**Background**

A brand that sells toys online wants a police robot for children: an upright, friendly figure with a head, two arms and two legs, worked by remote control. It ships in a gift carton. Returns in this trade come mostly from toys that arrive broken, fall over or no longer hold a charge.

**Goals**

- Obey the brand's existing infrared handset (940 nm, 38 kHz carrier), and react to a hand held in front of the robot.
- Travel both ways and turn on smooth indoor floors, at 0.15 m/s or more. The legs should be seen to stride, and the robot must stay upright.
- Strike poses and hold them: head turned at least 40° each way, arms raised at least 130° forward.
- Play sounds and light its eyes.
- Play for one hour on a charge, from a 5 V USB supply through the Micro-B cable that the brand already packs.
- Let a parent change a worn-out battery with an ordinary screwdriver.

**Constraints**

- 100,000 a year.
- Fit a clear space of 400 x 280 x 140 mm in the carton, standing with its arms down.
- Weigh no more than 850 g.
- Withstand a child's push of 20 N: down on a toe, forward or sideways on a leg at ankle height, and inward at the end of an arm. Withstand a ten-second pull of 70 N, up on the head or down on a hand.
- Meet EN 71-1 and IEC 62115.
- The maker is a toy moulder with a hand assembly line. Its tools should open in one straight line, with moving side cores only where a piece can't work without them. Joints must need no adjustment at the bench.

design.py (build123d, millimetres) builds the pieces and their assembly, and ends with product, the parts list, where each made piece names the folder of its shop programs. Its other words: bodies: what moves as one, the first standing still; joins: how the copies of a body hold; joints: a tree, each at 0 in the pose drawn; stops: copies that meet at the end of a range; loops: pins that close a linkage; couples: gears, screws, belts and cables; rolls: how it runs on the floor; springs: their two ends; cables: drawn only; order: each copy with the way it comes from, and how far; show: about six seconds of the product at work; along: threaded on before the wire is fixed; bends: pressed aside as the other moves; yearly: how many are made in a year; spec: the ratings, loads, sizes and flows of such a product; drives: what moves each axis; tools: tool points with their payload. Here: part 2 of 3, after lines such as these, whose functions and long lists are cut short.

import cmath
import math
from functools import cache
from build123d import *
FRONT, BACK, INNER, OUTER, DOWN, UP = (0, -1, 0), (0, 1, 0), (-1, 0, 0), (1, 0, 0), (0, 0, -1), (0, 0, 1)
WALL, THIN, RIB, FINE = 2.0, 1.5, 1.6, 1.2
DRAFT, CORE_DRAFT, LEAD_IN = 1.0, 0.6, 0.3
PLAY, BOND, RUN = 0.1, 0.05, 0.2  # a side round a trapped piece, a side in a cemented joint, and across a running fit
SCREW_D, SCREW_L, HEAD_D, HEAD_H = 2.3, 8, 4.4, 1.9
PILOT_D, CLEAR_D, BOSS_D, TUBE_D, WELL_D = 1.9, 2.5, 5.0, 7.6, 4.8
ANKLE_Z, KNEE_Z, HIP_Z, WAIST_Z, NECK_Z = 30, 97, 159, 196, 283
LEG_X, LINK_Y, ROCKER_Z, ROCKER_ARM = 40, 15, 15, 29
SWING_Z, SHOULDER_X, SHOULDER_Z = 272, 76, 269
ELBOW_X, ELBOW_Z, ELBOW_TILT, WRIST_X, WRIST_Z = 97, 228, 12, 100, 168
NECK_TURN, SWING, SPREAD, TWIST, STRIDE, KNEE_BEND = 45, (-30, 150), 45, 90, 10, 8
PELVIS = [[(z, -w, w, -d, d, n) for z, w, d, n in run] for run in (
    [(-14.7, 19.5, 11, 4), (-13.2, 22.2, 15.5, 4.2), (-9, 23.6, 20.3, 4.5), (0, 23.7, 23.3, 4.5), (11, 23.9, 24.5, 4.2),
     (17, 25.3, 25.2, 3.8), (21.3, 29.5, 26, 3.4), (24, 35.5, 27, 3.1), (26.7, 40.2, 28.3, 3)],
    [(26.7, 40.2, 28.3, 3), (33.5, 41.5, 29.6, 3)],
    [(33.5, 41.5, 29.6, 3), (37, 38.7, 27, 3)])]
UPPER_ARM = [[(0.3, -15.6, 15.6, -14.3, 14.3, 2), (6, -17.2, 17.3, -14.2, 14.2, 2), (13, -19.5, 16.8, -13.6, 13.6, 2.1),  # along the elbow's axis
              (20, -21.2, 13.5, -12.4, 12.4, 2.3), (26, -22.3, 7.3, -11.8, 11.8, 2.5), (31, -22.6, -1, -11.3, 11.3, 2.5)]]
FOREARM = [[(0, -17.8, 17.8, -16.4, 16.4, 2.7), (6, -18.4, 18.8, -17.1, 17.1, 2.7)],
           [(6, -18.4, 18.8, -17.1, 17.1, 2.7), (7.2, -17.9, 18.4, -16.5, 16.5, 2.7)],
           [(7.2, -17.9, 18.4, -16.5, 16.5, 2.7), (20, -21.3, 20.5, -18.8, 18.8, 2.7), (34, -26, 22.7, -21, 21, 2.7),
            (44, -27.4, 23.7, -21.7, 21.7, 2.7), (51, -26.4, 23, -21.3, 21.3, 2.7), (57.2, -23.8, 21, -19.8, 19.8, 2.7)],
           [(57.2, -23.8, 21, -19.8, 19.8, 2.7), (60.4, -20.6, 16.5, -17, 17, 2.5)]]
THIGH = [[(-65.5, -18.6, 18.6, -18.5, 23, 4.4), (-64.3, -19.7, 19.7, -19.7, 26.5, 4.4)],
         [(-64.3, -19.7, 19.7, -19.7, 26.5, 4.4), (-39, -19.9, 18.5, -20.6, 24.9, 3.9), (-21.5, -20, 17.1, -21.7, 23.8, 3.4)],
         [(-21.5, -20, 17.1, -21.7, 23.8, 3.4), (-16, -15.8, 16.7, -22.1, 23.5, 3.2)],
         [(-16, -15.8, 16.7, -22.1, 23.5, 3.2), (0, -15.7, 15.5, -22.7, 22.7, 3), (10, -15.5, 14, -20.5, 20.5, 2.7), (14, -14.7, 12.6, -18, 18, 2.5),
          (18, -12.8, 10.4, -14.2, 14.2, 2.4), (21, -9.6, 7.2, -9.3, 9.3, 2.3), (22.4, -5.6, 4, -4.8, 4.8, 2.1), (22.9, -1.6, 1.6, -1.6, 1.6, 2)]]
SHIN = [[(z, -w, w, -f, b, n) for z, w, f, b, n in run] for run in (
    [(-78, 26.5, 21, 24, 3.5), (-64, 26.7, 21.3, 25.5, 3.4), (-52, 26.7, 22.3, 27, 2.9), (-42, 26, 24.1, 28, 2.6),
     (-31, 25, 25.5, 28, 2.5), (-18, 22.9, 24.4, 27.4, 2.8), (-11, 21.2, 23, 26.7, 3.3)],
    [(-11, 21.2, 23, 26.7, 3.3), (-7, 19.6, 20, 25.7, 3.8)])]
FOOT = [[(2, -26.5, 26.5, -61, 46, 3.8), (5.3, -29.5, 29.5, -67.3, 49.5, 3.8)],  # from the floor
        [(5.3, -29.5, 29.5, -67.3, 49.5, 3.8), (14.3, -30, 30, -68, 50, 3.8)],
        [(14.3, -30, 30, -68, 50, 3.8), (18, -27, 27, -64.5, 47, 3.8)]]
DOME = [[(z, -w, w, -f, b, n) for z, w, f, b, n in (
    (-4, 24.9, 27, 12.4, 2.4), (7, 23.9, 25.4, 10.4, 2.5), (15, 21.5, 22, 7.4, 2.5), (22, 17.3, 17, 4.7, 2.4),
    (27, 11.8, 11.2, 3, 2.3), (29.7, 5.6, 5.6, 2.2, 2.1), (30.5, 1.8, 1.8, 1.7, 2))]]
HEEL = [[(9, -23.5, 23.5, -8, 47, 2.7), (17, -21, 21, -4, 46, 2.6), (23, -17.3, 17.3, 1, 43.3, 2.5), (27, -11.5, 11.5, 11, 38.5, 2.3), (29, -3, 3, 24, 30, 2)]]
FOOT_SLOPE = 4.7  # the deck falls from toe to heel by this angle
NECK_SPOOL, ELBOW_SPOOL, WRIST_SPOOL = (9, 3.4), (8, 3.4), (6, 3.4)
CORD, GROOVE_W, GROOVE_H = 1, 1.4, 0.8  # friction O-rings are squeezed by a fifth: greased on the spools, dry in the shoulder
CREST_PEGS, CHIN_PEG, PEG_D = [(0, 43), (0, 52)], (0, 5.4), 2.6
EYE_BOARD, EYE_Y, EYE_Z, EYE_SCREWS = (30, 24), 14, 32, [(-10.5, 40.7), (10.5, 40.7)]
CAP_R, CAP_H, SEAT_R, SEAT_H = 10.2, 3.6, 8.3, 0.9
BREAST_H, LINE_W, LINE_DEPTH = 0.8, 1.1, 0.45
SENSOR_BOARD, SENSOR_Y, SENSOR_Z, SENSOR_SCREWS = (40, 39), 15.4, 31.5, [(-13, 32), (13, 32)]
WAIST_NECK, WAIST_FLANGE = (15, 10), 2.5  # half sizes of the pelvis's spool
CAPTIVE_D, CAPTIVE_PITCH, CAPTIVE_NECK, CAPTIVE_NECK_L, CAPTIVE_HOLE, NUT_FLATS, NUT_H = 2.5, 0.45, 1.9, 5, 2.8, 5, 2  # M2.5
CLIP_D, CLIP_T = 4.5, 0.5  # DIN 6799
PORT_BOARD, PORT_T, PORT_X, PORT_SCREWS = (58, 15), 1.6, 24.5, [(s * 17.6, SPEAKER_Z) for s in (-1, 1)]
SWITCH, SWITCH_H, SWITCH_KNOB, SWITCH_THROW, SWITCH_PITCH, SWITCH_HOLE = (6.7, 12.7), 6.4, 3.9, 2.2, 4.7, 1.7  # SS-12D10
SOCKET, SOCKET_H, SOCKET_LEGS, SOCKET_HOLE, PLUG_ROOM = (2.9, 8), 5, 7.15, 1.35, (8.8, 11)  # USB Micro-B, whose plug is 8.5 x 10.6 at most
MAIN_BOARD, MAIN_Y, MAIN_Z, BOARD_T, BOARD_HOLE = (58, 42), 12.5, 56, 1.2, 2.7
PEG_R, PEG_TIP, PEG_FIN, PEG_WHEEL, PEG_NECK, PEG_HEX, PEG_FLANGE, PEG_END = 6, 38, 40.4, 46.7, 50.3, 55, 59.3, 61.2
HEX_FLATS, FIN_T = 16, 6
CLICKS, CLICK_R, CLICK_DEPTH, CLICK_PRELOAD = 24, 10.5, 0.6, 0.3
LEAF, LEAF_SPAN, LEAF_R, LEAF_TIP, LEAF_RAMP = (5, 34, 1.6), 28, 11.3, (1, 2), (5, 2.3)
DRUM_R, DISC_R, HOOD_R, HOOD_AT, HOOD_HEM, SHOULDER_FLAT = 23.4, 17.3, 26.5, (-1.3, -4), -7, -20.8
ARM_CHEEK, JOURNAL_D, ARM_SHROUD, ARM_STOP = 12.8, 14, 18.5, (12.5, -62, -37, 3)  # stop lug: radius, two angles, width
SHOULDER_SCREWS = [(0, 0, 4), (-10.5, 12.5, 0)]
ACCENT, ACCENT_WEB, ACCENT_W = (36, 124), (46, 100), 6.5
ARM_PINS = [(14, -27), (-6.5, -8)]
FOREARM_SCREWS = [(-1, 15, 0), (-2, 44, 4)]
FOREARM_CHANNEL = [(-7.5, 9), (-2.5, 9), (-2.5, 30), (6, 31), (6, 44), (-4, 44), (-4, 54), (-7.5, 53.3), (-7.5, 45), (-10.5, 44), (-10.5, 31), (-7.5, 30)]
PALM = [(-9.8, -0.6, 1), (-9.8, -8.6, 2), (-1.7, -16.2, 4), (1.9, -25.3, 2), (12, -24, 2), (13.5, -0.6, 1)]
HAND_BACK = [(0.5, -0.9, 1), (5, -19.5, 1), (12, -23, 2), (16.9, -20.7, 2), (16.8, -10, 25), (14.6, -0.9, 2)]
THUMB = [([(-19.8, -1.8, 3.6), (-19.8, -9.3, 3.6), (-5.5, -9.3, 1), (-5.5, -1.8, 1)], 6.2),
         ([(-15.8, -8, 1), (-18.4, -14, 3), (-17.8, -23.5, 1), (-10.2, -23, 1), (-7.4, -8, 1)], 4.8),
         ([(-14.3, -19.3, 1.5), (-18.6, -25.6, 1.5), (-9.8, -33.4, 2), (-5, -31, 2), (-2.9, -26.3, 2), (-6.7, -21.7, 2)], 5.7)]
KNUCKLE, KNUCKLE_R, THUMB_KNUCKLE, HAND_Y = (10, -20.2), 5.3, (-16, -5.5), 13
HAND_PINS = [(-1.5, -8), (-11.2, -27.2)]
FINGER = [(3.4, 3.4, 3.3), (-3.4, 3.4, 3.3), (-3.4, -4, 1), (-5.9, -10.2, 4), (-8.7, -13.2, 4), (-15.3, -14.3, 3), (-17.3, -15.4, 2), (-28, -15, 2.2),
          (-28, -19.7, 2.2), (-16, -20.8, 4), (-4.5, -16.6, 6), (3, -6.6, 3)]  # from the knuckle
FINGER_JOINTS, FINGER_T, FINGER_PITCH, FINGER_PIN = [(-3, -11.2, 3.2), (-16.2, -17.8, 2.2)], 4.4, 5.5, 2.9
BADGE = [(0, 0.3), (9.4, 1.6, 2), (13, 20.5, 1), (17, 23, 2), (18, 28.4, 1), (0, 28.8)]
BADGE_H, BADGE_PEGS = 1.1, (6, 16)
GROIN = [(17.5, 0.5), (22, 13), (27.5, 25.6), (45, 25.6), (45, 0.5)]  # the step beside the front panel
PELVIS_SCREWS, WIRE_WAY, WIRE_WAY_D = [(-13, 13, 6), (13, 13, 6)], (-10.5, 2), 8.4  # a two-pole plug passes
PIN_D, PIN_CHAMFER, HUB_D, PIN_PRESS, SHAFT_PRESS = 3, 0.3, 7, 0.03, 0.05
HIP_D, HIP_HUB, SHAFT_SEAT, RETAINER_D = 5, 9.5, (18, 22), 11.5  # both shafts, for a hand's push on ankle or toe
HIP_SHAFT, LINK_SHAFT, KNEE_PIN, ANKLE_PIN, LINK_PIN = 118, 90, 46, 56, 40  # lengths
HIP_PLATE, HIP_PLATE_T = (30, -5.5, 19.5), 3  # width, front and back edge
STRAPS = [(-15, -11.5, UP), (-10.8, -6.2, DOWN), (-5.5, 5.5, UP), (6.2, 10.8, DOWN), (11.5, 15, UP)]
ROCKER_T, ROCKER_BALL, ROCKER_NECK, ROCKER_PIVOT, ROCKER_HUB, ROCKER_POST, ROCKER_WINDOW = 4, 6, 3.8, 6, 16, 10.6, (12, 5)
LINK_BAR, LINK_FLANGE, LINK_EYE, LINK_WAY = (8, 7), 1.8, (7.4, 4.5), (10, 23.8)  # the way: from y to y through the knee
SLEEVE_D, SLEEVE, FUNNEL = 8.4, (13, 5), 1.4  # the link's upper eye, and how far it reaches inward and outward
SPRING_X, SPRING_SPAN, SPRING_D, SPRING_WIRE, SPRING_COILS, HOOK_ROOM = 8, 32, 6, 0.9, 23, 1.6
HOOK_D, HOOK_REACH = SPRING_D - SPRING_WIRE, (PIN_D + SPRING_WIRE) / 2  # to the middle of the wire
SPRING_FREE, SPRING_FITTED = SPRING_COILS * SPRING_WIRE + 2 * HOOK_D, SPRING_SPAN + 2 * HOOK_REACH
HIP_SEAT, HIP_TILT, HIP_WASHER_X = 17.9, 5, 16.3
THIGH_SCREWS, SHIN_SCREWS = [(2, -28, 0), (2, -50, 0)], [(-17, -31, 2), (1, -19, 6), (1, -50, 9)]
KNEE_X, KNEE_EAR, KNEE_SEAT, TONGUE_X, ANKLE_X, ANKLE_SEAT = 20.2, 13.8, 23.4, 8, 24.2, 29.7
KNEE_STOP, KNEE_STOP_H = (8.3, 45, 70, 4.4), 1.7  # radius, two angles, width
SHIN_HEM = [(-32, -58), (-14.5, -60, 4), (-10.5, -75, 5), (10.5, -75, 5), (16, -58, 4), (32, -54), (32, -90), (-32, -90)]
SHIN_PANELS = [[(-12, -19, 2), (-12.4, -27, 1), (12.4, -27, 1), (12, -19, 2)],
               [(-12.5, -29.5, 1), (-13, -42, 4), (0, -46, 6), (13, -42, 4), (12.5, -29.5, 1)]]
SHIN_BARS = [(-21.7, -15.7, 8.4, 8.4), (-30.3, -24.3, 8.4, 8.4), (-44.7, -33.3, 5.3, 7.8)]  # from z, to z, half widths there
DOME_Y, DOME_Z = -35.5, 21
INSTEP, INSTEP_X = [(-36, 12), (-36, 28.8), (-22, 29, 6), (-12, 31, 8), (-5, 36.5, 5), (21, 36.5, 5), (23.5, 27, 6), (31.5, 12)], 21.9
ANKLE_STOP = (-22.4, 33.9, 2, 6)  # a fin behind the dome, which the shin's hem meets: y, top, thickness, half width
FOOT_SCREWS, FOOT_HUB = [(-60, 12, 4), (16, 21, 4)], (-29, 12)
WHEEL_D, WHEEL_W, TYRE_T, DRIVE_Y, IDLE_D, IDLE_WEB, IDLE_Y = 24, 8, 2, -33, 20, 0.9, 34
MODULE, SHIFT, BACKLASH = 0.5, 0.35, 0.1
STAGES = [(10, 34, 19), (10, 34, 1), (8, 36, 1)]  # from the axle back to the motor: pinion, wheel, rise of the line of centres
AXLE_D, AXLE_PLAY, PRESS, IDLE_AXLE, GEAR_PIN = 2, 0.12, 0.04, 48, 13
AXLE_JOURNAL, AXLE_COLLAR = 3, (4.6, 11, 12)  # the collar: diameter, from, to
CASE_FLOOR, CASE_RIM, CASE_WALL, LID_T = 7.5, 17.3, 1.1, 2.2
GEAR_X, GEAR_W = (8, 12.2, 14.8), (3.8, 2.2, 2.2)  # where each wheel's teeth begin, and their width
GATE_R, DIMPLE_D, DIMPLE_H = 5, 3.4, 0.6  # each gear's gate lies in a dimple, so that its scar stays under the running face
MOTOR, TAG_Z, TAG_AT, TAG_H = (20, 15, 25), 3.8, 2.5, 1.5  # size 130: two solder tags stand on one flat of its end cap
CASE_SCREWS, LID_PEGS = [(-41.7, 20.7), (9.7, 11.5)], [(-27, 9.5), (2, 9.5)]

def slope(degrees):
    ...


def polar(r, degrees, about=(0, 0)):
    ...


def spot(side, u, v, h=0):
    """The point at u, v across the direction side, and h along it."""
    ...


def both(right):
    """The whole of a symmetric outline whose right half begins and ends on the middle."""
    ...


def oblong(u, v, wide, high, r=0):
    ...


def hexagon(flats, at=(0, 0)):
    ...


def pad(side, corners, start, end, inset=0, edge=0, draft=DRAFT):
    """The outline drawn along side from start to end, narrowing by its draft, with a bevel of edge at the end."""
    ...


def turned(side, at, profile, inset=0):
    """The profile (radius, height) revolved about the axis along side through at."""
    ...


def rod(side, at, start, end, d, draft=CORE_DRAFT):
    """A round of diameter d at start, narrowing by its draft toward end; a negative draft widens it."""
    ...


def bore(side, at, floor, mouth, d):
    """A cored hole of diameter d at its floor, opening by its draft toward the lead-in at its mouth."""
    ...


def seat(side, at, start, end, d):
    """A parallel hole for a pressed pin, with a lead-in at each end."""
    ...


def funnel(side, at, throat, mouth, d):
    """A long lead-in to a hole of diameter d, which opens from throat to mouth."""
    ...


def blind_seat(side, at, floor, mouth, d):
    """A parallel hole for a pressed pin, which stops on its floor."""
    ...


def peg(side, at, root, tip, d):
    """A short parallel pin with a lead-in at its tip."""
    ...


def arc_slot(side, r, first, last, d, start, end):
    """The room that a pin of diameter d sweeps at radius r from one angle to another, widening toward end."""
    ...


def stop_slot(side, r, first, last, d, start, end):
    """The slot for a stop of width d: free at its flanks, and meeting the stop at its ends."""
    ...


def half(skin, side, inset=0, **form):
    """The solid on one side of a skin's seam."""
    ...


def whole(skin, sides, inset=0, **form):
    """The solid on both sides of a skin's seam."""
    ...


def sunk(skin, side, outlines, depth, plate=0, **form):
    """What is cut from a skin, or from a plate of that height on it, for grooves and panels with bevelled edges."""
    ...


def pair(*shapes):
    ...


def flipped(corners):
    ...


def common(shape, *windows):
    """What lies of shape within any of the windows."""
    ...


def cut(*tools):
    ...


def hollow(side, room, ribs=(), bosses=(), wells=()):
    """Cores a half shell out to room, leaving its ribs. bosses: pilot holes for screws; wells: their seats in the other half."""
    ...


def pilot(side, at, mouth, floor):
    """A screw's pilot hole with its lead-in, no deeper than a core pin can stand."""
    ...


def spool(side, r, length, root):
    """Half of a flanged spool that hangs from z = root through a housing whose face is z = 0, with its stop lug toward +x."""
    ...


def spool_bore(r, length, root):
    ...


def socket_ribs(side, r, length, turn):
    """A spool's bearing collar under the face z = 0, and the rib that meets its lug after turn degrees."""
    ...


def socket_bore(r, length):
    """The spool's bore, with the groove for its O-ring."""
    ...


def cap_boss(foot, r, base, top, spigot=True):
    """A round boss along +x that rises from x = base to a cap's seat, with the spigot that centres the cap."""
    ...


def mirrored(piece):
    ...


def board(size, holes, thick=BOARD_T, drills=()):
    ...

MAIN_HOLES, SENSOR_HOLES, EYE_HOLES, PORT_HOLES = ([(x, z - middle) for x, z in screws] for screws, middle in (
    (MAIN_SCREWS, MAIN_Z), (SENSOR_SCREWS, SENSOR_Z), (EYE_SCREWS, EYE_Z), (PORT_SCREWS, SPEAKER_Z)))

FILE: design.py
def make_main_board():
    return board(MAIN_BOARD, MAIN_HOLES)


def make_sensor_board():
    return board(SENSOR_BOARD, SENSOR_HOLES)


def make_eye_board():
    return board(EYE_BOARD, EYE_HOLES)


def make_port_board():
    """Carries switch and charging socket, each beside a screw, and holds the speaker on its ledge. It is fitted upper face forward."""
    return board(PORT_BOARD, PORT_HOLES, PORT_T, [([(-PORT_X, k * SWITCH_PITCH) for k in (-1, 0, 1)], SWITCH_HOLE),
                                                  ([(PORT_X, s * SOCKET_LEGS / 2) for s in (-1, 1)], SOCKET_HOLE)])


# ================================================================ Arm
PEG_UP = SWING_Z - SHOULDER_Z
ELBOW = Pos(ELBOW_X - SHOULDER_X, 0, ELBOW_Z - SHOULDER_Z) * Rot(0, -ELBOW_TILT, 0)  # in the upper arm
ELBOW_SOCKET = Pos(ELBOW_X - WRIST_X, 0, ELBOW_Z - WRIST_Z) * Rot(0, -ELBOW_TILT, 0)  # in the forearm
WRIST_SOCKET = Rot(180, 0, 0)
FIN_ANGLE = sum(SWING) / 2 - 90  # from straight down, so that the fin points forward in the middle of the swing


def make_shoulder_peg():
    """Along x, from the robot's middle: tip, stop fin, click wheel, journal, hexagon, flange."""
    root = CLICK_R - CLICK_DEPTH
    with BuildPart() as spindle:
        add(turned(OUTER, (0, 0), [(0, PEG_TIP), (PEG_R - 0.4, PEG_TIP), (PEG_R, PEG_TIP + 0.4), (PEG_R, PEG_HEX), (0, PEG_HEX)]))
        teeth = [polar(root if k % 4 in (0, 3) else CLICK_R, 360 / CLICKS * (k // 4 + (0.12, 0.33, 0.67, 0.88)[k % 4])) for k in range(4 * CLICKS)]
        add(pad(OUTER, teeth, PEG_NECK, PEG_WHEEL, draft=CORE_DRAFT))
        add(pad(OUTER, hexagon(HEX_FLATS), PEG_HEX, PEG_FLANGE, draft=0))
        add(rod(OUTER, (0, 0), PEG_FLANGE, PEG_END, HEX_FLATS + 4.5))
        add(Rot(FIN_ANGLE, 0, 0) * pad(OUTER, oblong(0, 3.1 - root, FIN_T, 4.8), PEG_WHEEL, PEG_FIN, draft=CORE_DRAFT))
        cut(rod(OUTER, (0, 0), PEG_END + 1, PEG_TIP - 1, 2 * PEG_R - 3.2))
    return spindle.part


def make_click_leaf():
    """An acetal spring on two supports, whose nose stands into the click wheel's root: 9 N on a tooth, which holds 0.15 N m."""
    (wide, long, thick), (taper, run) = LEAF, LEAF_TIP
    nose = LEAF_R - CLICK_R + CLICK_DEPTH + CLICK_PRELOAD
    foot = 0.2 + 0.8 * nose
    with BuildPart() as leaf:
        plan = both([(0, -long / 2), *((wide / 2 - x, s * (long / 2 - y)) for x, y, s in ((taper, 0, -1), (0, run, -1), (0, run, 1), (taper, 0, 1))), (0, long / 2)])
        add([pad(side, plan, 0, thick / 2, edge=LEAD_IN, draft=DRAFT) for side in (UP, DOWN)])
        add(pad(OUTER, [(-foot, thick / 2), (foot, thick / 2), (0.2, thick / 2 + nose), (-0.2, thick / 2 + nose)], -0.9, 2.1, draft=0))
    return leaf.part


def shoulder_skin(side, inset=0):
    """A drum about the spread axis with a disc on its face, under an off-centre hood, flat toward the torso."""
    drum = [(DRUM_R + 0.1, -4), (DRUM_R - 0.4, 14.5, 3), (DRUM_R - 3.5, 18.6, 4), (16, 19.4), (0, 19.6)]
    disc = [(DISC_R + 0.4, -4), (DISC_R, 19.9), (DISC_R - 0.8, 21), (0, 21.8)]
    hood = [(HOOD_R + 0.1, -4), (HOOD_R - 0.5, 13.6, 4), (HOOD_R - 4, 18.9, 6), (16, 20.2), (0, 20.4)]
    inside = lambda at, profile: turned(side, at, [(0, -4), *((r and r - inset, h - inset * (h > 15), *rest) for r, h, *rest in profile)])
    above = pad(side, [(-30, HOOD_HEM + 0.5), (30, HOOD_HEM), (30, 30), (-30, 30)], -5, 30, inset)
    below = pad(side, oblong(0, HOOD_HEM - 11.5, 60, 30), -5, 30)
    within = pad(side, oblong(SHOULDER_FLAT + 30, 0, 60, 70), 0, 30, inset)
    return (inside((0, 0), disc).fuse(inside((0, 0), drum) & below, inside(HOOD_AT, hood) & above) & within).solid()


def band(side, inner, outer, angles, start, end, draft=DRAFT):
    """A piece of a ring about the hood's centre."""
    first, last = angles
    ring = turned(side, HOOD_AT, [(inner, start), (outer, start), (outer - (end - start) * slope(draft), end), (inner + (end - start) * slope(draft), end)])
    return (ring & pad(side, [HOOD_AT, *(polar(60, a, HOOD_AT) for a in (first, (first + last) / 2, last))], start - 0.5, end + 0.5, draft=draft)).solid()


@cache
def shoulder_shell(side):
    with BuildPart() as shell:
        add(shoulder_skin(side))
        add(pad(side, [polar(r, a) for r, a in ((22, -129), (25.4, -129), (25.4, -121), (25.4, -113), (22.5, -113))], 0, 10, edge=0.5))
        r, seat_y = JOURNAL_D / 2, ARM_CHEEK + GROOVE_H  # an O-ring lies between the journal's shoulder and the arm's cheek
        journal = turned(side, (0, 0), [(r - 1.5, ARM_CHEEK - 2), (r - LEAD_IN, ARM_CHEEK - 2), (r, ARM_CHEEK - 2 + LEAD_IN), (r, seat_y),
                                        (r + 1.2, seat_y), (r + 1.4, 24), (r - 1.7, 24)])
        ribs = [journal, arc_slot(side, *ARM_STOP, ARM_CHEEK - 2, 24), pad(side, oblong(SHOULDER_FLAT + 1, PEG_UP, 5.6, 40), -1, 30, draft=-CORE_DRAFT)]
        hollow(side, shoulder_skin(side, WALL), ribs, **{"bosses" if side == FRONT else "wells": SHOULDER_SCREWS})
        cut(pad(side, [polar(r, a) for r, a in ((17, -114), (25, -107), (40, -60), (40, -20), (40, 19), (18, 26), (19, -20), (19, -60))], -1, ARM_CHEEK + 0.4),
            pad(OUTER, hexagon(HEX_FLATS + PLAY, (0, PEG_UP)), SHOULDER_FLAT - 1, SHOULDER_FLAT + 4.4, draft=0),
            band(side, HOOD_R - 3, HOOD_R + 1, (ACCENT_WEB[0] - 0.5, ACCENT_WEB[1] + 0.5), -1, 0.9))
        if side == FRONT:
            cut(pad(side, [polar(3.4, 60 * k + 30) for k in range(6)], 20.9, 23, draft=-10))
    return shell.part


def make_left_shoulder_front():
    return shoulder_shell(FRONT)


def make_left_shoulder_back():
    return shoulder_shell(BACK)


def make_right_shoulder_front():
    return mirrored(shoulder_shell(FRONT))


def make_right_shoulder_back():
    return mirrored(shoulder_shell(BACK))


def make_shoulder_accent():
    """A strip over the hood's seam, whose web and inner flange are trapped between the halves."""
    with BuildPart() as accent:
        for side in (FRONT, BACK):
            add([band(side, HOOD_R + BOND, HOOD_R + 1.35, ACCENT, 0, ACCENT_W), band(side, HOOD_R - 2.6, HOOD_R + 0.5, ACCENT_WEB, 0, 0.8),
                 band(side, HOOD_R - WALL - 1.2, HOOD_R - WALL - 0.15, (ACCENT_WEB[0] + 1, ACCENT_WEB[1] - 1), 0, 2.4)])
    return accent.part


def upper_arm_skin(side, inset=0):
    """The bent limb, and the drum at its top whose shroud closes the shoulder's slot."""
    drum = [(*polar(ARM_SHROUD / math.cos(math.radians(28)), a), ARM_SHROUD - 0.3) for a in (-116, -60, -4)]
    drum = [(*polar(ARM_SHROUD, -145), 2.5), *drum, (*polar(ARM_SHROUD, 25), 2.5), (5, 11, 6), (-11, 11, 10), (-11, -4, 3)]
    return (ELBOW * half(UPPER_ARM, side, inset)).fuse(pad(side, drum, 0, ARM_CHEEK - inset, inset, edge=0.8 * (not inset)))


def upper_arm_shell(side):
    with BuildPart() as shell:
        add(upper_arm_skin(side))
        add(ELBOW * spool(side, *ELBOW_SPOOL, 1.5))
        hollow(side, upper_arm_skin(side, WALL - 0.2), posts(side, ARM_PINS))
        radius, first, last, wide = ARM_STOP
        cut(ELBOW * spool_bore(*ELBOW_SPOOL, 4), rod(side, (0, 0), 9, 15, JOURNAL_D + RUN, 0), stop_slot(side, radius, first - SPREAD, last, wide, 9, 15))
        dowels(side, ARM_PINS, 9)
    return shell.part


def posts(side, places):
    return [rod(side, at, -2, 30, PEG_D + 0.5 if side == FRONT else BOSS_D, -CORE_DRAFT) for at in places]


def dowels(side, places, depth):
    """The front half's posts carry pins, which stand in the back half's hollow posts."""
    if side == FRONT:
        add([peg(side, at, 0.5, -2.8, PEG_D) for at in places])
    else:
        cut(*(rod(side, at, -1, depth, PEG_D + 3 * BOND) for at in places))


def make_upper_arm_pin_half():
    return upper_arm_shell(FRONT)


def make_upper_arm_socket_half():
    return upper_arm_shell(BACK)


@cache
def forearm_shell(side):
    skin = lambda inset: half(FOREARM, side, inset, slant=ELBOW_TILT)
    under = FRONT if side == BACK else BACK  # the wrist is a spool upside down
    with BuildPart() as shell:
        add(skin(0))
        cut(*sunk(FOREARM, side, [FOREARM_CHANNEL], 0.6, slant=ELBOW_TILT))
        ribs = [*(ELBOW_SOCKET * rib for rib in socket_ribs(side, *ELBOW_SPOOL, TWIST)),
                *(WRIST_SOCKET * rib for rib in socket_ribs(under, *WRIST_SPOOL, TWIST))]
        hollow(side, skin(WALL), ribs, **{"bosses" if side == FRONT else "wells": FOREARM_SCREWS})
        cut(ELBOW_SOCKET * socket_bore(*ELBOW_SPOOL), WRIST_SOCKET * socket_bore(*WRIST_SPOOL))
    return shell.part


def make_left_forearm_front():
    return forearm_shell(FRONT)


def make_left_forearm_back():
    return forearm_shell(BACK)


def make_right_forearm_front():
    return mirrored(forearm_shell(FRONT))


def make_right_forearm_back():
    return mirrored(forearm_shell(BACK))


def hand_shell(side):
    under = FRONT if side == BACK else BACK  # the wrist is a spool upside down
    fingers = 1.5 * FINGER_PITCH + FINGER_T / 2 + 0.55 + BOND
    with BuildPart() as shell:
        add([pad(side, PALM, 0, HAND_Y - 1.4, edge=0.9), pad(side, HAND_BACK, 0, HAND_Y, edge=1.5),
             turned(side, KNUCKLE, [(0, 0), (KNUCKLE_R, 0), (KNUCKLE_R - 0.25, HAND_Y + 0.7, 0.6), (3, HAND_Y + 0.7),
                                    (2.7, HAND_Y + 0.2), (2.3, HAND_Y + 0.9, 0.5), (0, HAND_Y + 1)])])
        add([pad(side, corners, 0, depth, edge=0.8) for corners, depth in THUMB])
        add([rod(side, THUMB_KNUCKLE, 5, 7, 5, 20), WRIST_SOCKET * spool(under, *WRIST_SPOOL, 1.5)])
        rooms = [pad(side, PALM, -1, HAND_Y - 1.4 - THIN, THIN), pad(side, HAND_BACK, -1, fingers - 0.2, THIN, edge=0.5),
                 *(pad(side, corners, -1, depth - THIN, THIN) for corners, depth in THUMB)]
        hollow(side, rooms[0].fuse(*rooms[1:]), posts(side, HAND_PINS))
        root = [(KNUCKLE[0] + x, KNUCKLE[1] + z) for x, z in ((3.7, 4), (-3.7, 4), (-3.7, -4), (-5, -7), (3.3, -7))]
        cut(WRIST_SOCKET * spool_bore(*WRIST_SPOOL, 4), pad(side, root, -1, fingers, draft=CORE_DRAFT))
        r, tip = FINGER_PIN / 2, FINGER_PIN / 2 - fingers * slope(CORE_DRAFT)
        add(turned(side, KNUCKLE, [(0, fingers + 0.5), (r, fingers + 0.5), (tip, 0.2 + LEAD_IN), (tip - LEAD_IN, 0.2), (0, 0.2)]))
        dowels(side, HAND_PINS, 3.2)
    return shell.part


def make_hand_pin_half():
    return hand_shell(FRONT)


def make_hand_socket_half():
    return hand_shell(BACK)


def make_finger():
    """Its joints are moulded detail; two are threaded on each hand half's pin and cemented, before the halves are closed."""
    with BuildPart() as finger:
        for side in (FRONT, BACK):
            add(pad(side, FINGER, 0, FINGER_T / 2, edge=0.6))
            add([rod(side, (x, z), 0, FINGER_T / 2 + 0.3, 2 * r + 0.2, 8) for x, z, r in FINGER_JOINTS])
            add(rod(side, (0, 0), 0, FINGER_PITCH / 2, 5.6))
            cut(rod(side, FINGER_JOINTS[0][:2], FINGER_T / 2 - 0.6, 3, 2.6, -15))
        cut(*(bore(side, (0, 0), 0, FINGER_PITCH / 2, FINGER_PIN + 3 * BOND) for side in (FRONT, BACK)))
    return finger.part


# ================================================================ Pelvis
BELT = WAIST_Z - HIP_Z
THIGH_L, SHIN_L = HIP_Z - KNEE_Z, KNEE_Z - ANKLE_Z
SHAFTS, ROCKER_SEAT = [(0, 0), (LINK_Y, 0)], ROCKER_Z + ROCKER_T / 2 + PLAY


def pelvis_shell(side):
    wide, deep = WAIST_NECK
    flange, boss_face = BELT + WALL + 0.25, HIP_PLATE[0] / 2 + PLAY
    with BuildPart() as shell:
        add(half(PELVIS, side))
        cut(pad(FRONT, GROIN if side == OUTER else flipped(GROIN), 16, 35, draft=0).cut(half(PELVIS, side, LINE_DEPTH)))
        add([pad(side, oblong(0, BELT + 1, 2 * deep, 5), 0, wide, draft=CORE_DRAFT),
             pad(side, oblong(0, flange + 1, 2 * (deep + WAIST_FLANGE), WALL), 0, wide + WAIST_FLANGE, draft=CORE_DRAFT)])
        ribs = [rod(side, at, boss_face, 26, HIP_HUB, -CORE_DRAFT) for at in SHAFTS]
        hollow(side, half(PELVIS, side, WALL), ribs, **{"bosses" if side == OUTER else "wells": PELVIS_SCREWS})
        for at in SHAFTS:
            cut(seat(side, at, *SHAFT_SEAT, HIP_D - SHAFT_PRESS),
                *(rod(side, at, start, end, HIP_D + 1, -DRAFT) for start, end in zip(SHAFT_SEAT, (boss_face - 1, 26))))
        cut(pad(side, oblong(0, BELT + 1, 2 * (deep - WALL), 12), -1, wide - WALL, draft=CORE_DRAFT),
            bore(side, WIRE_WAY, 27, 17, WIRE_WAY_D), pad(side, oblong(0, ROCKER_Z, *ROCKER_WINDOW, 0.6), 28, 19, draft=-CORE_DRAFT),
            *(rod(FRONT, (0, z), 17, 34, PEG_D + 2 * BOND, 0) for z in BADGE_PEGS))
    return shell.part


def make_pelvis_left():
    return pelvis_shell(OUTER)


def make_pelvis_right():
    return pelvis_shell(INNER)


def make_badge_plate():
    """A shield that is pegged and cemented over the pelvis's seam."""
    skin = lambda inset: whole(PELVIS, (INNER, OUTER), inset)
    with BuildPart() as plate:
        add(common(skin(-BADGE_H), pad(FRONT, both(BADGE), 17, 34)))
        cut(skin(-BOND))
        add(common(skin(-BADGE_H / 2), *(peg(FRONT, (0, z), 30, 22, PEG_D) for z in BADGE_PEGS)))
    return plate.part


def make_hip_plate():
    """Lies on both shafts by straps that pass over and under them in turn, and carries the rocker on a cored post."""
    wide, front, back = HIP_PLATE
    r, face = (HIP_D + PLAY) / 2, ROCKER_SEAT - ROCKER_T - 2 * PLAY
    with BuildPart() as plate:
        with BuildSketch():
            with Locations((0, (front + back) / 2)):
                RectangleRounded(wide, back - front, 2)
            with Locations([(0, y) for y, _ in SHAFTS]):
                Rectangle(wide + 2, 2 * r, mode=Mode.SUBTRACT)
        extrude(amount=HIP_PLATE_T / 2, both=True)
        for y, z in SHAFTS:
            tube = rod(OUTER, (y, z), -wide, wide, 2 * (r + 1.8), 0)
            add(common(tube, *(pad(side, oblong((first + last) / 2, y, last - first - PLAY, 12), 0, 6) for first, last, side in STRAPS)))
        add([rod(UP, (0, 0), 0.5, face, ROCKER_POST, DRAFT), peg(UP, (0, 0), face, ROCKER_SEAT, ROCKER_PIVOT)])
        gussets = pad(OUTER, [(2, 1), (LINK_Y, 1), (LINK_Y, r + 1), (2, face - 0.5)], -6, 6, draft=0)
        add(common(gussets, *pair(pad(UP, oblong(3, LINK_Y / 2, WALL, LINK_Y + 2), 0, face))))
        cut(*(rod(OUTER, at, -wide, wide, 2 * r, 0) for at in SHAFTS), rod(UP, (0, 0), -HIP_PLATE_T, face - WALL, ROCKER_POST - 2 * WALL, DRAFT),
            pilot(UP, (0, 0), ROCKER_SEAT, face - WALL - 1))
    return plate.part


def make_rocker():
    """A level see-saw above the hip shaft, whose crowned ends stand in both thighs."""
    root, reach = ROCKER_HUB / 2 - 0.4, ROCKER_ARM - 1
    arms = both([(0, -root), (reach, -ROCKER_NECK / 2), (reach, ROCKER_NECK / 2), (0, root)])
    with BuildPart() as rocker:
        for side in (UP, DOWN):
            add([pad(side, arms, 0, ROCKER_T / 2), rod(side, (0, 0), 0, ROCKER_T / 2, ROCKER_HUB, DRAFT),
                 *(rod(side, (s * ROCKER_ARM, 0), 0, ROCKER_T / 2, ROCKER_BALL, 12) for s in (-1, 1))])
        cut(*(bore(side, (0, 0), 0, ROCKER_T / 2, ROCKER_PIVOT + PLAY) for side in (UP, DOWN)))
    return rocker.part


# ================================================================ Leg
HIP_CAP = Rot(0, -HIP_TILT, 0)
LINK_WINDOW = (sum(LINK_WAY) / 2, LINK_WAY[1] - LINK_WAY[0], LINK_BAR[0] / 2 + 1)  # its middle, length and half width

@cache
def thigh_shell(side):
    knee, hub_face, flank, (link_y, link_long, link_wide) = (0, -THIGH_L), 9.5, 15.7, LINK_WINDOW
    tongue = [(-16, 5 - THIGH_L), (-15.3, -9.5 - THIGH_L, 5), (7.5, -9.5 - THIGH_L, 3), (7.5, 5 - THIGH_L)]
    with BuildPart() as shell:
        add([half(THIGH, side), pad(side, tongue, 0, TONGUE_X), turned(side, knee, [(0, 17), (3.05, 17), (3, KNEE_X - PLAY), (0, KNEE_X - PLAY)])])
        room = half(THIGH, side, WALL).fuse(pad(side, tongue, 0, TONGUE_X - RIB, RIB))
        ribs = [rod(side, knee, 13, 22, 6.2, -CORE_DRAFT), rod(side, (0, 0), hub_face, 22, HIP_HUB, -CORE_DRAFT)]
        if side == OUTER:
            add([HIP_CAP * cap_boss(CAP_R + 4.3, CAP_R + 0.6, HIP_SEAT - 6, HIP_SEAT), Pos(0, *knee) * arc_slot(side, *KNEE_STOP, KNEE_X + KNEE_STOP_H, 18)])
            room = room.fuse(HIP_CAP * rod(side, (0, 0), 9, HIP_SEAT - WALL, 2 * CAP_R + 3, 14))
            ribs += [rod(side, (0, 0), HIP_WASHER_X - WALL, 22, RETAINER_D + 3.3, -CORE_DRAFT),
                     arc_slot(side, LINK_Y, -2 * STRIDE, 2 * STRIDE, RIB, SLEEVE[1] + 0.3, 22)]
            hollow(side, room, ribs, bosses=THIGH_SCREWS)
            cut(rod(side, (0, 0), HIP_WASHER_X, 22, RETAINER_D + 0.5), funnel(side, (0, 0), hub_face + FUNNEL, hub_face, HIP_D + RUN))
        else:
            pocket, floor = (ROCKER_BALL + PLAY, ROCKER_BALL), LEG_X - ROCKER_ARM - ROCKER_BALL / 2 - 0.5
            ribs += [arc_slot(side, LINK_Y, -STRIDE, STRIDE, SLEEVE_D + 2 * RUN + 2 * FINE, LINK_BAR[0] / 2 + 0.4, 22),
                     pad(side, oblong(0, ROCKER_Z, pocket[0] + 2 * WALL, pocket[1] + 2 * RIB, 2), floor, 22, draft=-CORE_DRAFT)]
            hollow(side, room, ribs, wells=THIGH_SCREWS)
            cut(stop_slot(side, LINK_Y, -STRIDE, STRIDE, SLEEVE_D - PLAY, LINK_BAR[0] / 2, 22), rod(side, WIRE_WAY, 9, 22, WIRE_WAY_D, 0),
                pad(side, oblong(0, ROCKER_Z, *pocket, 0.5), floor - 0.5, 22, draft=-CORE_DRAFT),
                pad(side, oblong(0, ROCKER_Z, pocket[0] - RUN, pocket[1] - 1.2, 0.5), floor + 5, 17, draft=-30),
                funnel(side, (0, 0), flank - FUNNEL, flank, HIP_D + RUN))
        cut(bore(side, (0, 0), 18, 8, HIP_D + RUN), rod(side, knee, 21, 12, PIN_D + RUN, -CORE_DRAFT),
            pad(side, oblong(0, -THIGH_L, 4.4, 4), -1, 14, draft=CORE_DRAFT),
            pad(side, oblong(link_y, -THIGH_L - 3, link_long, 7), -1, link_wide),  # the link passes here
            pad(side, oblong(-7.5, -THIGH_L - 9, 6, 5), -1, 3))  # and the motor's wires here
    return shell.part


def shin_bar(low, high, foot, top):
    return both([(0, low - 0.2), (foot, low, 0.8), (top, high, 0.8), (0, high + 0.2)])


@cache
def shin_shell(side):
    ankle, (link_y, link_long, link_wide) = Pos(0, 0, -SHIN_L), LINK_WINDOW
    with BuildPart() as shell:
        add(half(SHIN, side))
        add(common(half(SHIN, side, -0.8), *(pad(side, panel, 12, 32) for panel in SHIN_PANELS)))
        cut(pad(side, SHIN_HEM, -1, 32, draft=-DRAFT))
        add(common(turned(side, (0, 0), [(0, 15), (KNEE_EAR + 0.2, 15), (KNEE_EAR, KNEE_X), (0, KNEE_X)]),
                   pad(side, oblong(0, -11.9, 30, 10), 14, 22, draft=0)))
        if side == OUTER:
            add([cap_boss(KNEE_EAR, CAP_R + 0.9, KNEE_X, KNEE_SEAT), ankle * cap_boss(11.6, CAP_R + 0.4, 23.5, ANKLE_SEAT)])
        else:
            add([turned(side, (0, 0), [(0, KNEE_X), (KNEE_EAR, KNEE_X), (13.2, 21.7), (10.3, 22.4), (9.7, 25.7, 1.6), (6, 25.8), (5.6, 25.2), (0, 25.2)]),
                 ankle * turned(side, (0, 0), [(0, 23.5), (11.6, 23.5), (11.2, 29), (9.6, 29.6), (8.8, 32.6, 1.6), (5.6, 32.9), (5.2, 32.3), (0, 32.3)])])
            cut(turned(side, (0, 0), [(3.1, 17), (8.2, 17), (8, 23.7), (3.3, 23.7)]))
        room = half(SHIN, side, WALL).fuse(ankle * rod(side, (0, 0), 20, ANKLE_SEAT - WALL + 2.2 * (side == INNER), 18.4, 8),
                                           pad(side, oblong(0, -77, 30, 6), 0, 23))
        ribs = [ankle * rod(side, (0, 0), ANKLE_X + 0.3, 34, HUB_D, -CORE_DRAFT)]
        if side == OUTER:  # the ankle spring's post, on a tall fin; its tip stands so near the link that the hook stays on
            ribs += [ankle * rod(side, (LINK_Y, SPRING_SPAN), LINK_BAR[0] / 2 + 0.6, 34, PIN_D, -CORE_DRAFT),
                     *(ankle * pad(side, oblong(LINK_Y, SPRING_SPAN + way * high / 2, FINE, high), start, 34, draft=-CORE_DRAFT)
                       for way, high, start in ((1, 27, SPRING_X + HOOK_ROOM / 2), (-1, 18, SPRING_X + SPRING_D / 2 + 1)))]
        hollow(side, room, ribs, **{"bosses" if side == OUTER else "wells": SHIN_SCREWS})
        cut(bore(side, (0, 0), KNEE_PIN / 2 + RUN, KNEE_X, PIN_D + PLAY), ankle * bore(side, (0, 0), ANKLE_PIN / 2 + RUN, ANKLE_X + 0.3, PIN_D + PLAY),
            pad(side, oblong(0, -8.5, 25.6, 7), -1, 17.6), pad(side, oblong(-9, -8, 17, 6), -1, TONGUE_X + 0.4),
            pad(side, oblong(link_y, -8, link_long, 6), -1, link_wide),
            *(pad(FRONT, shin_bar(*bar), 21.2, 30, draft=0) for bar in SHIN_BARS))
        if side == OUTER:
            radius, first, last, wide = KNEE_STOP
            cut(stop_slot(side, radius, first - KNEE_BEND, last, wide, KNEE_X + KNEE_STOP_H + RUN, KNEE_X - 1))
    return shell.part


def make_shin_trim():
    """Three bars on one strip, which is cemented behind the shin's seam."""
    skin = lambda inset: whole(SHIN, (INNER, OUTER), inset)
    with BuildPart() as trim:
        add(common(skin(-0.8), *(pad(FRONT, shin_bar(*bar), 19.5, 30, inset=BOND, draft=CORE_DRAFT) for bar in SHIN_BARS)))
        add(common(skin(WALL + BOND), pad(FRONT, oblong(0, -30.2, 9, 33, 1), 18, 30)))
        cut(skin(WALL + 1.1))
    return trim.part


def make_leg_link():
    """An H section between two eyes. The upper one is a sleeve with a funnel, which the thigh's slot holds ready for the shaft."""
    long, (wide, deep), (eye_d, eye) = THIGH_L + SHIN_L, LINK_BAR, LINK_EYE
    nose = SPRING_X - HOOK_ROOM / 2
    with BuildPart() as link:
        for side, sleeve in zip((INNER, OUTER), SLEEVE):
            add([pad(side, oblong(0, -long / 2, deep, long), 0, wide / 2, edge=0.3), rod(side, (0, 0), 0, sleeve, SLEEVE_D), rod(side, (0, -long), 0, eye, eye_d)])
            cut(pad(side, oblong(0, -long / 2, deep - 2 * LINK_FLANGE, long - SLEEVE_D - 1, 0.8), LINK_FLANGE / 2, wide, draft=-DRAFT))
        add(rod(OUTER, (0, -long), eye, nose, PIN_D + 1.8))
        cut(*(bore(side, (0, 0), 0, sleeve, HIP_D + PLAY) for side, sleeve in zip((INNER, OUTER), SLEEVE)),
            *(bore(side, (0, -long), 0, end, PIN_D + PLAY) for side, end in ((INNER, eye), (OUTER, nose))),
            funnel(INNER, (0, 0), SLEEVE[0] - FUNNEL, SLEEVE[0], HIP_D + PLAY))
    return link.part


def make_ankle_spring():
    """Pulls the link pin up toward the shin with 13 N. That takes the play out of link and rocker, keeps the knee on its stop,
    and keeps the weight from spreading the legs."""
    with BuildPart() as spring:
        with BuildSketch(Plane.XZ):
            with Locations((0, HOOK_D / 2)):
                Circle(SPRING_D / 2)
                Circle(SPRING_D / 2 - SPRING_WIRE, mode=Mode.SUBTRACT)
            Rectangle(2 * SPRING_D, 0.75 * HOOK_D, align=(Align.CENTER, Align.MIN), mode=Mode.INTERSECT)
            with Locations((HOOK_D / 2 - PLAY, HOOK_D / 2)):
                Rectangle(SPRING_WIRE, HOOK_D / 2, align=(Align.CENTER, Align.MIN))
        extrude(amount=SPRING_WIRE / 2, both=True)
        with BuildSketch(Plane.XY.offset(HOOK_D)):
            Circle(SPRING_D / 2)
            Circle(SPRING_D / 2 - SPRING_WIRE, mode=Mode.SUBTRACT)
        extrude(amount=SPRING_FITTED / 2 - HOOK_D)
        mirror(about=Plane.XY.offset(SPRING_FITTED / 2))
    return spring.part


# ================================================================ Foot
DOME_AT = Pos(0, DOME_Y, DOME_Z) * Rot(-FOOT_SLOPE, 0, 0)
AXLE_Z, IDLE_AT = WHEEL_D / 2, (IDLE_Y, IDLE_D / 2)
DOME_FLANGE = (-WALL - 1.7, -WALL - 0.5)


def foot_skin(side, inset=0):
    base = half(FOOT, side, inset, slant=-FOOT_SLOPE)
    return base.fuse(pad(side, INSTEP, 0, INSTEP_X - inset, inset, edge=2 - 0.7 * inset), half(HEEL, side, inset))


@cache
def foot_shell(side):
    with BuildPart() as shell:
        add(foot_skin(side))
        add(turned(side, FOOT_HUB, [(0, 26.5), (7.3, 26.5), (6.4, 30.7), (4.6, 30.8), (4, 31.5), (0, 31.6)]))
        add(rod(side, (0, ANKLE_Z), 20.5, ANKLE_X, HUB_D))
        stop_y, stop_z, stop_t, stop_w = ANKLE_STOP
        add(pad(side, oblong(stop_y, stop_z - 3, stop_t, 6), 0, stop_w, draft=CORE_DRAFT))
        link_at, link_face = (LINK_Y, ANKLE_Z), SPRING_X + HOOK_ROOM / 2 if side == OUTER else LINK_EYE[1] + 0.3
        link_room = SPRING_X + SPRING_D / 2 + 0.7 if side == OUTER else LINK_WINDOW[2]
        ribs = [rod(side, link_at, link_face, 30, PIN_D + 2 * THIN, -CORE_DRAFT),
                pad(side, oblong(LINK_Y, ANKLE_Z + 4, FINE, 4), link_room + 0.3, 30, draft=-CORE_DRAFT),
                rod(side, IDLE_AT, WHEEL_W / 2 + 0.8, 30, 4.6, -CORE_DRAFT), pad(side, oblong(IDLE_Y, 14.5, FINE, 6), 12, 30, draft=-CORE_DRAFT)]
        shelf = DOME_FLANGE[0] - RUN - RIB / 2  # the dome stands on a shelf at the toe and one at each side
        ribs += [DOME_AT * pad(side, corners, start, 32, draft=-CORE_DRAFT) for corners, start in (
            (oblong(-31, shelf, 13, RIB), -1), (oblong(-25.3, shelf - 3, RIB, 6), -1), (oblong(-15, shelf, 7, RIB), 21))]
        if side == OUTER:
            ribs += [rod(side, at, CASE_RIM + LID_T, 32, 5.8, -CORE_DRAFT) for at in LID_PEGS]
        else:
            ribs.append(pad(side, oblong(MOTOR_AT[0], 5.5, 8, 5), MOTOR[2] - CASE_FLOOR + CASE_WALL + BOND, 32, draft=-CORE_DRAFT).cut(
                pad(side, oblong(MOTOR_AT[0], 5.5, 5, 8), 10, 34, draft=CORE_DRAFT)))
        room = foot_skin(side, WALL).fuse(rod(side, FOOT_HUB, 26, 29, 10, 10)) if side == INNER else foot_skin(side, WALL)
        hollow(side, room, ribs, **{"bosses" if side == OUTER else "wells": FOOT_SCREWS})
        cut(DOME_AT * whole(DOME, (FRONT, BACK), -0.15, draft=0.01))
        cut(bore(side, (0, ANKLE_Z), 25, 18, PIN_D + PLAY), bore(side, IDLE_AT, IDLE_AXLE / 2 + RUN, WHEEL_W / 2 + 0.8, AXLE_D + PLAY),
            blind_seat(side, link_at, LINK_PIN / 2, link_face, PIN_D - PIN_PRESS) if side == OUTER
            else bore(side, link_at, LINK_PIN / 2 + RUN, link_face, PIN_D + BOND),
            pad(side, oblong(LINK_Y, 37, LINK_BAR[1] + 3.4, 7.4), -1, link_room),  # link and spring pass here
            pad(side, oblong(-6, 34.5, 5, 9), -1, 5),  # and the motor's wires here
            *(pad(side, oblong(y, 3, d - 2.5, 6), -1, WHEEL_W / 2 + 0.8) for y, d in ((DRIVE_Y, WHEEL_D), (IDLE_Y, IDLE_D))))
        if side == OUTER:
            cut(pad(side, oblong(DRIVE_Y, 3, 14.6, 6), 4, CASE_RIM + LID_T + 0.2), *(bore(side, at, 27.8, CASE_RIM + LID_T, 3) for at in LID_PEGS))
    return shell.part


def make_toe_dome():
    """Its flange is trapped between the foot's deck and shelves."""
    skin = lambda inset: whole(DOME, (FRONT, BACK), inset, draft=0.01)
    low, high = DOME_FLANGE
    with BuildPart() as dome:
        add(skin(0))
        add(common(skin(-1.1), pad(UP, oblong(0, -26, 60, 20), low - 1, high, draft=0)))
        cut(whole([[(low - 5, *DOME[0][0][1:]), *DOME[0][1:]]], (FRONT, BACK), THIN, draft=0.01), pad(UP, oblong(0, 0, 70, 70), low, low - 9, draft=0))
        cut(pad(UP, oblong(0, 14, 40.6, 20), -5, 6.7))  # the gear case passes under its back
    return dome.part


def make_left_thigh_outer():
    return thigh_shell(OUTER)


def make_left_thigh_inner():
    return thigh_shell(INNER)


def make_right_thigh_outer():
    return mirrored(thigh_shell(OUTER))


def make_right_thigh_inner():
    return mirrored(thigh_shell(INNER))


def make_left_shin_outer():
    return shin_shell(OUTER)


def make_left_shin_inner():
    return shin_shell(INNER)


def make_right_shin_outer():
    return mirrored(shin_shell(OUTER))


def make_right_shin_inner():
    return mirrored(shin_shell(INNER))


def make_left_foot_outer():
    return foot_shell(OUTER)


def make_left_foot_inner():
    return foot_shell(INNER)


def make_right_foot_outer():
    return mirrored(foot_shell(OUTER))


def make_right_foot_inner():
    return mirrored(foot_shell(INNER))


# ================================================================ Foot drive
CENTRES = [(DRIVE_Y, AXLE_Z)]
for pinion_teeth, wheel_teeth, rise in STAGES:
    CENTRES.append(polar(MODULE * (pinion_teeth + wheel_teeth) / 2, rise, CENTRES[-1]))
MOTOR_AT = CENTRES[-1]
RATIOS = [-wheel / pinion for pinion, wheel, _ in STAGES]
MOTOR_BACK, SHAFT_END = CASE_FLOOR - MOTOR[2], CASE_RIM + 1.2
POCKET = oblong(*MOTOR_AT, MOTOR[1] + 0.6, MOTOR[0] + 0.6, 3.4)


def teeth(count, shift, start, width, phase=0):
    """Involute teeth of 20 degrees along x, with a tooth at phase degrees."""
    pitch, pressure = MODULE * count / 2, math.radians(20)
    base, root, tip = pitch * math.cos(pressure), pitch - (1.25 - shift) * MODULE, pitch + (min(1 + shift, 1.15)) * MODULE
    involute = lambda a: math.tan(a) - a
    thick = (MODULE * (math.pi / 2 + 2 * shift * math.tan(pressure)) - BACKLASH / 2) / (2 * pitch) + involute(pressure)
    flank = lambda r: math.degrees(thick - involute(math.acos(min(base / r, 1))))
    at = lambda r, angle: spot(OUTER, *polar(r, angle), start)
    edges, step = [], 360 / count
    for middle in (phase + k * step for k in range(count)):
        up, down = ([at(r, middle + way * flank(r)) for r in (root, (root + tip) / 2, tip)] for way in (-1, 1))
        edges += [Edge.make_three_point_arc(*up), Edge.make_line(up[2], down[2]), Edge.make_three_point_arc(*down[::-1]),
                  Edge.make_line(down[0], at(root, middle + step - flank(root)))]
    return Solid.extrude(Face(Wire(edges)), (width, 0, 0))


def wheel_teeth(stage):
    """A gap faces the pinion that drives it."""
    _, count, rise = STAGES[stage]
    return teeth(count, -SHIFT, GEAR_X[stage], GEAR_W[stage], rise + 180 / count)


def pinion_teeth(stage, end):
    count, _, rise = STAGES[stage]
    return teeth(count, SHIFT, GEAR_X[stage] - 0.3, end - GEAR_X[stage] + 0.3, rise + 180)


def gate_dimple(face, way):
    """Sunk into a gear's face at that x, which looks along way."""
    return rod(OUTER, (0, GATE_R), face, face - way[0] * DIMPLE_H, DIMPLE_D, 10)


def compound_gear(stage):
    with BuildPart() as gear:
        add([wheel_teeth(stage), pinion_teeth(stage - 1, GEAR_X[stage])])
        hole, end = AXLE_D + AXLE_PLAY, GEAR_X[stage - 1] - 0.3
        cut(rod(OUTER, (0, 0), 0, 20, hole, 0), funnel(OUTER, (0, 0), end + 0.6, end, hole), gate_dimple(GEAR_X[stage] + GEAR_W[stage], OUTER))
    return gear.part


def make_first_gear():
    return compound_gear(2)


def make_second_gear():
    return compound_gear(1)


def make_axle_gear():
    """Wide teeth on a cored web; it is pressed on from the wheel's end up to the axle's collar."""
    face, web, collar = GEAR_X[0] + GEAR_W[0], GEAR_X[0] + 1.8, AXLE_COLLAR[1]
    with BuildPart() as gear:
        add([wheel_teeth(0), rod(OUTER, (0, 0), GEAR_X[0], CASE_FLOOR + RUN, 6)])
        cut(turned(OUTER, (0, 0), [(0, collar), (3.1, collar), (3.15, web), (6.3, web), (6.4, face + 1), (0, face + 1)]),
            seat(OUTER, (0, 0), CASE_FLOOR + RUN, collar, AXLE_JOURNAL - PRESS), gate_dimple(GEAR_X[0], INNER))
    return gear.part


def case_outline(inset, start, end):
    """The room round the three wheels and the motor's nose, grown by -inset."""
    rounds = [rod(OUTER, at, start, end, MODULE * (count + 2) + 0.6 - 2 * inset) for at, (_, count, _) in zip(CENTRES, STAGES)]
    return rounds[0].fuse(*rounds[1:], pad(OUTER, POCKET, start, end, inset - 0.15, draft=CORE_DRAFT))


@cache
def make_left_gear_case():
    """Two channels in the motor's pocket let its tags pass, and end in windows where the leads are soldered on."""
    y, z = MOTOR_AT
    pin_floor, tags = SHAFT_END - GEAR_PIN, [(y - MOTOR[1] / 2 - 0.8, z + s * TAG_Z) for s in (-1, 1)]
    with BuildPart() as case:
        add([case_outline(-CASE_WALL, CASE_RIM, CASE_FLOOR - THIN), pad(OUTER, POCKET, CASE_FLOOR - 1, MOTOR_BACK - CASE_WALL, -CASE_WALL, draft=0.8),
             *(rod(OUTER, at, CASE_RIM, CASE_FLOOR - THIN, BOSS_D) for at in CASE_SCREWS), rod(OUTER, CENTRES[0], CASE_FLOOR, WHEEL_W / 2 + 0.7, 5.8),
             *(rod(OUTER, at, CASE_FLOOR - 1, WHEEL_W / 2 + 0.6, 4.6) for at in CENTRES[1:3]),
             *(pad(OUTER, oblong(*at, 2.8, 3, 0.3), CASE_FLOOR - 1, MOTOR_BACK + 6, -CASE_WALL, draft=0.8) for at in tags)])
        pillar = GEAR_X[1] - 0.5
        cut(case_outline(0, CASE_RIM + 1, CASE_FLOOR).cut(rod(OUTER, CENTRES[2], pillar, 6.5, 4.2, -CORE_DRAFT)))
        crush = [pad(OUTER, oblong(y + a * (MOTOR[1] / 2 + 0.5), z + b * (MOTOR[0] / 2 + 0.5), 1, 1), MOTOR_BACK - 1, 9, draft=CORE_DRAFT * abs(b))
                 for a, b in ((1, 0), (-1, 0), (0, 1), (0, -1))]  # the two that set the gears' mesh have no draft
        cut(pad(OUTER, POCKET, CASE_FLOOR + 0.1, MOTOR_BACK, draft=CORE_DRAFT).cut(*crush), rod(OUTER, MOTOR_AT, MOTOR_BACK + 1, MOTOR_BACK - 3, 10.2, 0),
            *(pad(OUTER, oblong(*at, 2.8, 3), CASE_FLOOR + 0.1, MOTOR_BACK + 0.5, draft=CORE_DRAFT) for at in tags))
        cut(seat(OUTER, CENTRES[0], WHEEL_W / 2 + 0.7, CASE_FLOOR, AXLE_JOURNAL + AXLE_PLAY),
            *(blind_seat(OUTER, at, pin_floor, mouth, AXLE_D - PRESS) for at, mouth in zip(CENTRES[1:], (CASE_FLOOR, pillar))),
            *(pilot(OUTER, at, CASE_RIM, CASE_FLOOR) for at in CASE_SCREWS))
    return case.part


@cache
def make_left_gear_lid():
    """Two lips centre it in the case before the pins reach their holes."""
    top, axle_boss = CASE_RIM + LID_T, GEAR_X[1] + GEAR_W[1] + 0.3
    r, lip = MODULE * (STAGES[0][1] + 2) / 2 + 0.2, CASE_RIM - 2.2
    front = turned(OUTER, CENTRES[0], [(r - 1.1, CASE_RIM + 1), (r, CASE_RIM + 1), (r - 0.04, lip + 0.5), (r - 0.5, lip), (r - 1, lip)])
    back = pad(OUTER, POCKET, CASE_RIM + 1, lip, -BOND, edge=0.5, draft=CORE_DRAFT).cut(pad(OUTER, POCKET, CASE_RIM + 2, lip - 1, 1.1, draft=-CORE_DRAFT))
    with BuildPart() as lid:
        add([case_outline(-CASE_WALL, CASE_RIM, top), *(rod(OUTER, at, CASE_RIM, top, BOSS_D) for at in CASE_SCREWS)])
        add([*common(front, pad(OUTER, oblong(DRIVE_Y - 6, AXLE_Z, 12, 30), top, 10)),
             *common(back, pad(OUTER, oblong(MOTOR_AT[0] + 8, MOTOR_AT[1], 12, 30), top, 10))])
        add([*(peg(OUTER, at, top, top + 2.8, 3) for at in LID_PEGS), rod(OUTER, CENTRES[0], CASE_RIM, axle_boss, 4.4),
             rod(OUTER, polar(3, 180, CENTRES[1]), CASE_RIM, axle_boss - 0.15, 2.6),
             *(rod(OUTER, (MOTOR_AT[0] + 3, MOTOR_AT[1] + s * 6.5), CASE_RIM, CASE_FLOOR, 3.2) for s in (-1, 1))])  # these two hold the motor down
        cut(*(bore(OUTER, at, SHAFT_END + RUN, mouth, AXLE_D + PLAY) for at, mouth in zip(CENTRES, (axle_boss, CASE_RIM, CASE_RIM))),
            *(rod(OUTER, at, CASE_RIM - 1, top + 1, CLEAR_D, 0) for at in CASE_SCREWS))
    return lid.part


def make_right_gear_case():
    return mirrored(make_left_gear_case())


def make_right_gear_lid():
    return mirrored(make_left_gear_lid())


def tyre_bead(r):
    """The ridge between wheel and tyre, whose two flats carry the torque."""
    return rod(OUTER, (0, 0), -1, 1, 2 * r + 1.4, 0) & pad(OUTER, oblong(0, 0, WHEEL_D, 2 * r - 0.4), -2, 2, draft=0)


def make_wheel():
    r, w = WHEEL_D / 2 - TYRE_T, WHEEL_W / 2
    with BuildPart() as wheel:
        for side in (INNER, OUTER):
            add(turned(side, (0, 0), [(0, 0), (r, 0), (r, w), (r - 1.4, w), (r - 1.5, 0.9), (2.5, 0.9), (2.4, w + 0.5), (0, w + 0.5)]))
        add(tyre_bead(r).cut(rod(OUTER, (0, 0), -2, 2, 2 * r - 1, 0)))
        cut(seat(OUTER, (0, 0), -w - 0.5, w + 0.5, AXLE_D - PRESS))
    return wheel.part


def make_idler():
    """Bare acetal with a crowned tread, so that it slides sideways when the feet run against each other to turn."""
    r, w = IDLE_D / 2, WHEEL_W / 2
    with BuildPart() as idler:
        for side in (INNER, OUTER):
            add(turned(side, (0, 0), [(0, 0), (r, 0), (r - 0.02, 1.5), (r - 0.3, w, 0.6), (r - 1.7, w),
                                      (r - 1.8, IDLE_WEB), (2.6, IDLE_WEB), (2.5, w + 0.5), (0, w + 0.5)]))
            cut(bore(side, (0, 0), 0, w + 0.5, AXLE_D + RUN))
    return idler.part


def make_tyre():
    """Moulded 2.5 % under the rim's size, and stretched on."""
    r, w = 0.975 * (WHEEL_D / 2 - TYRE_T), WHEEL_W / 2
    with BuildPart() as tyre:
        add(turned(OUTER, (0, 0), [(r, -w), (WHEEL_D / 2, -w, 1), (WHEEL_D / 2, w, 1), (r, w)]))
        cut(tyre_bead(r))
    return tyre.part


# ================================================================ Steel pins
def pin(d, length):
    with BuildPart() as wire:
        Cylinder(d / 2, length)
        chamfer(wire.edges().filter_by(GeomType.CIRCLE), PIN_CHAMFER)
    return wire.part


def make_hip_shaft():
    return pin(HIP_D, HIP_SHAFT)


def make_link_shaft():
    return pin(HIP_D, LINK_SHAFT)


def make_knee_pin():
    return pin(PIN_D, KNEE_PIN)


def make_ankle_pin():
    return pin(PIN_D, ANKLE_PIN)


def make_link_pin():
    return pin(PIN_D, LINK_PIN)


def make_gear_pin():
    return pin(AXLE_D, GEAR_PIN)


def axle_profile():
    """From the foot's middle: the wheel's seat, its shoulder, the journal with the gear's seat, the gear's collar, and the lid's journal."""
    r, big, hub, (collar, first, last) = AXLE_D / 2, AXLE_JOURNAL / 2, WHEEL_W / 2 + 0.5, AXLE_COLLAR
    return [(0, -hub), (r - PIN_CHAMFER, -hub), (r, PIN_CHAMFER - hub), (r, hub), (big, hub), (big, first), (collar / 2, first), (collar / 2, last),
            (r, last), (r, SHAFT_END - PIN_CHAMFER), (r - PIN_CHAMFER, SHAFT_END), (0, SHAFT_END)]


def make_drive_axle():
    with BuildPart() as axle:
        add(turned(UP, (0, 0), axle_profile()))
    return axle.part


def make_idle_axle():
    return pin(AXLE_D, IDLE_AXLE)


# ================================================================ Bought parts
def pan_screw(shank):
    """A cross-recessed pan head on the shank's profile."""
    with BuildPart() as screw:
        add(turned(UP, (0, 0), [(0, -SCREW_L), *shank, (HEAD_D / 2, 0), (HEAD_D / 2, 1.1), (1.45, HEAD_H), (0, HEAD_H)]))
        with BuildSketch(Plane.XY.offset(HEAD_H)):
            Rectangle(2.4, 0.6)
            Rectangle(0.6, 2.4)
        extrude(amount=-1, mode=Mode.SUBTRACT)
    return screw.part


def tapping_screw():
    return pan_screw([(0.25, -SCREW_L), (SCREW_D / 2, 1.84 - SCREW_L), (SCREW_D / 2, 0)])


def captive_screw():
    r, neck = CAPTIVE_D / 2, CAPTIVE_NECK / 2
    return pan_screw([(neck, -SCREW_L), (r, r - neck - SCREW_L), (r, -CAPTIVE_NECK_L), (neck, r - neck - CAPTIVE_NECK_L), (neck, 0)])


def e_clip():
    with BuildPart() as clip:
        with BuildSketch():
            Circle(CLIP_D / 2)
            Circle(CAPTIVE_NECK / 2, mode=Mode.SUBTRACT)
            Rectangle(CLIP_D, 1.64, align=(Align.MIN, Align.CENTER), mode=Mode.SUBTRACT)
        extrude(amount=CLIP_T)
    return clip.part


def hex_nut():
    with BuildPart() as nut:
        with BuildSketch():
            RegularPolygon(NUT_FLATS / 2, 6, major_radius=False)
            Circle(CAPTIVE_D / 2, mode=Mode.SUBTRACT)
        extrude(amount=NUT_H)
    return nut.part
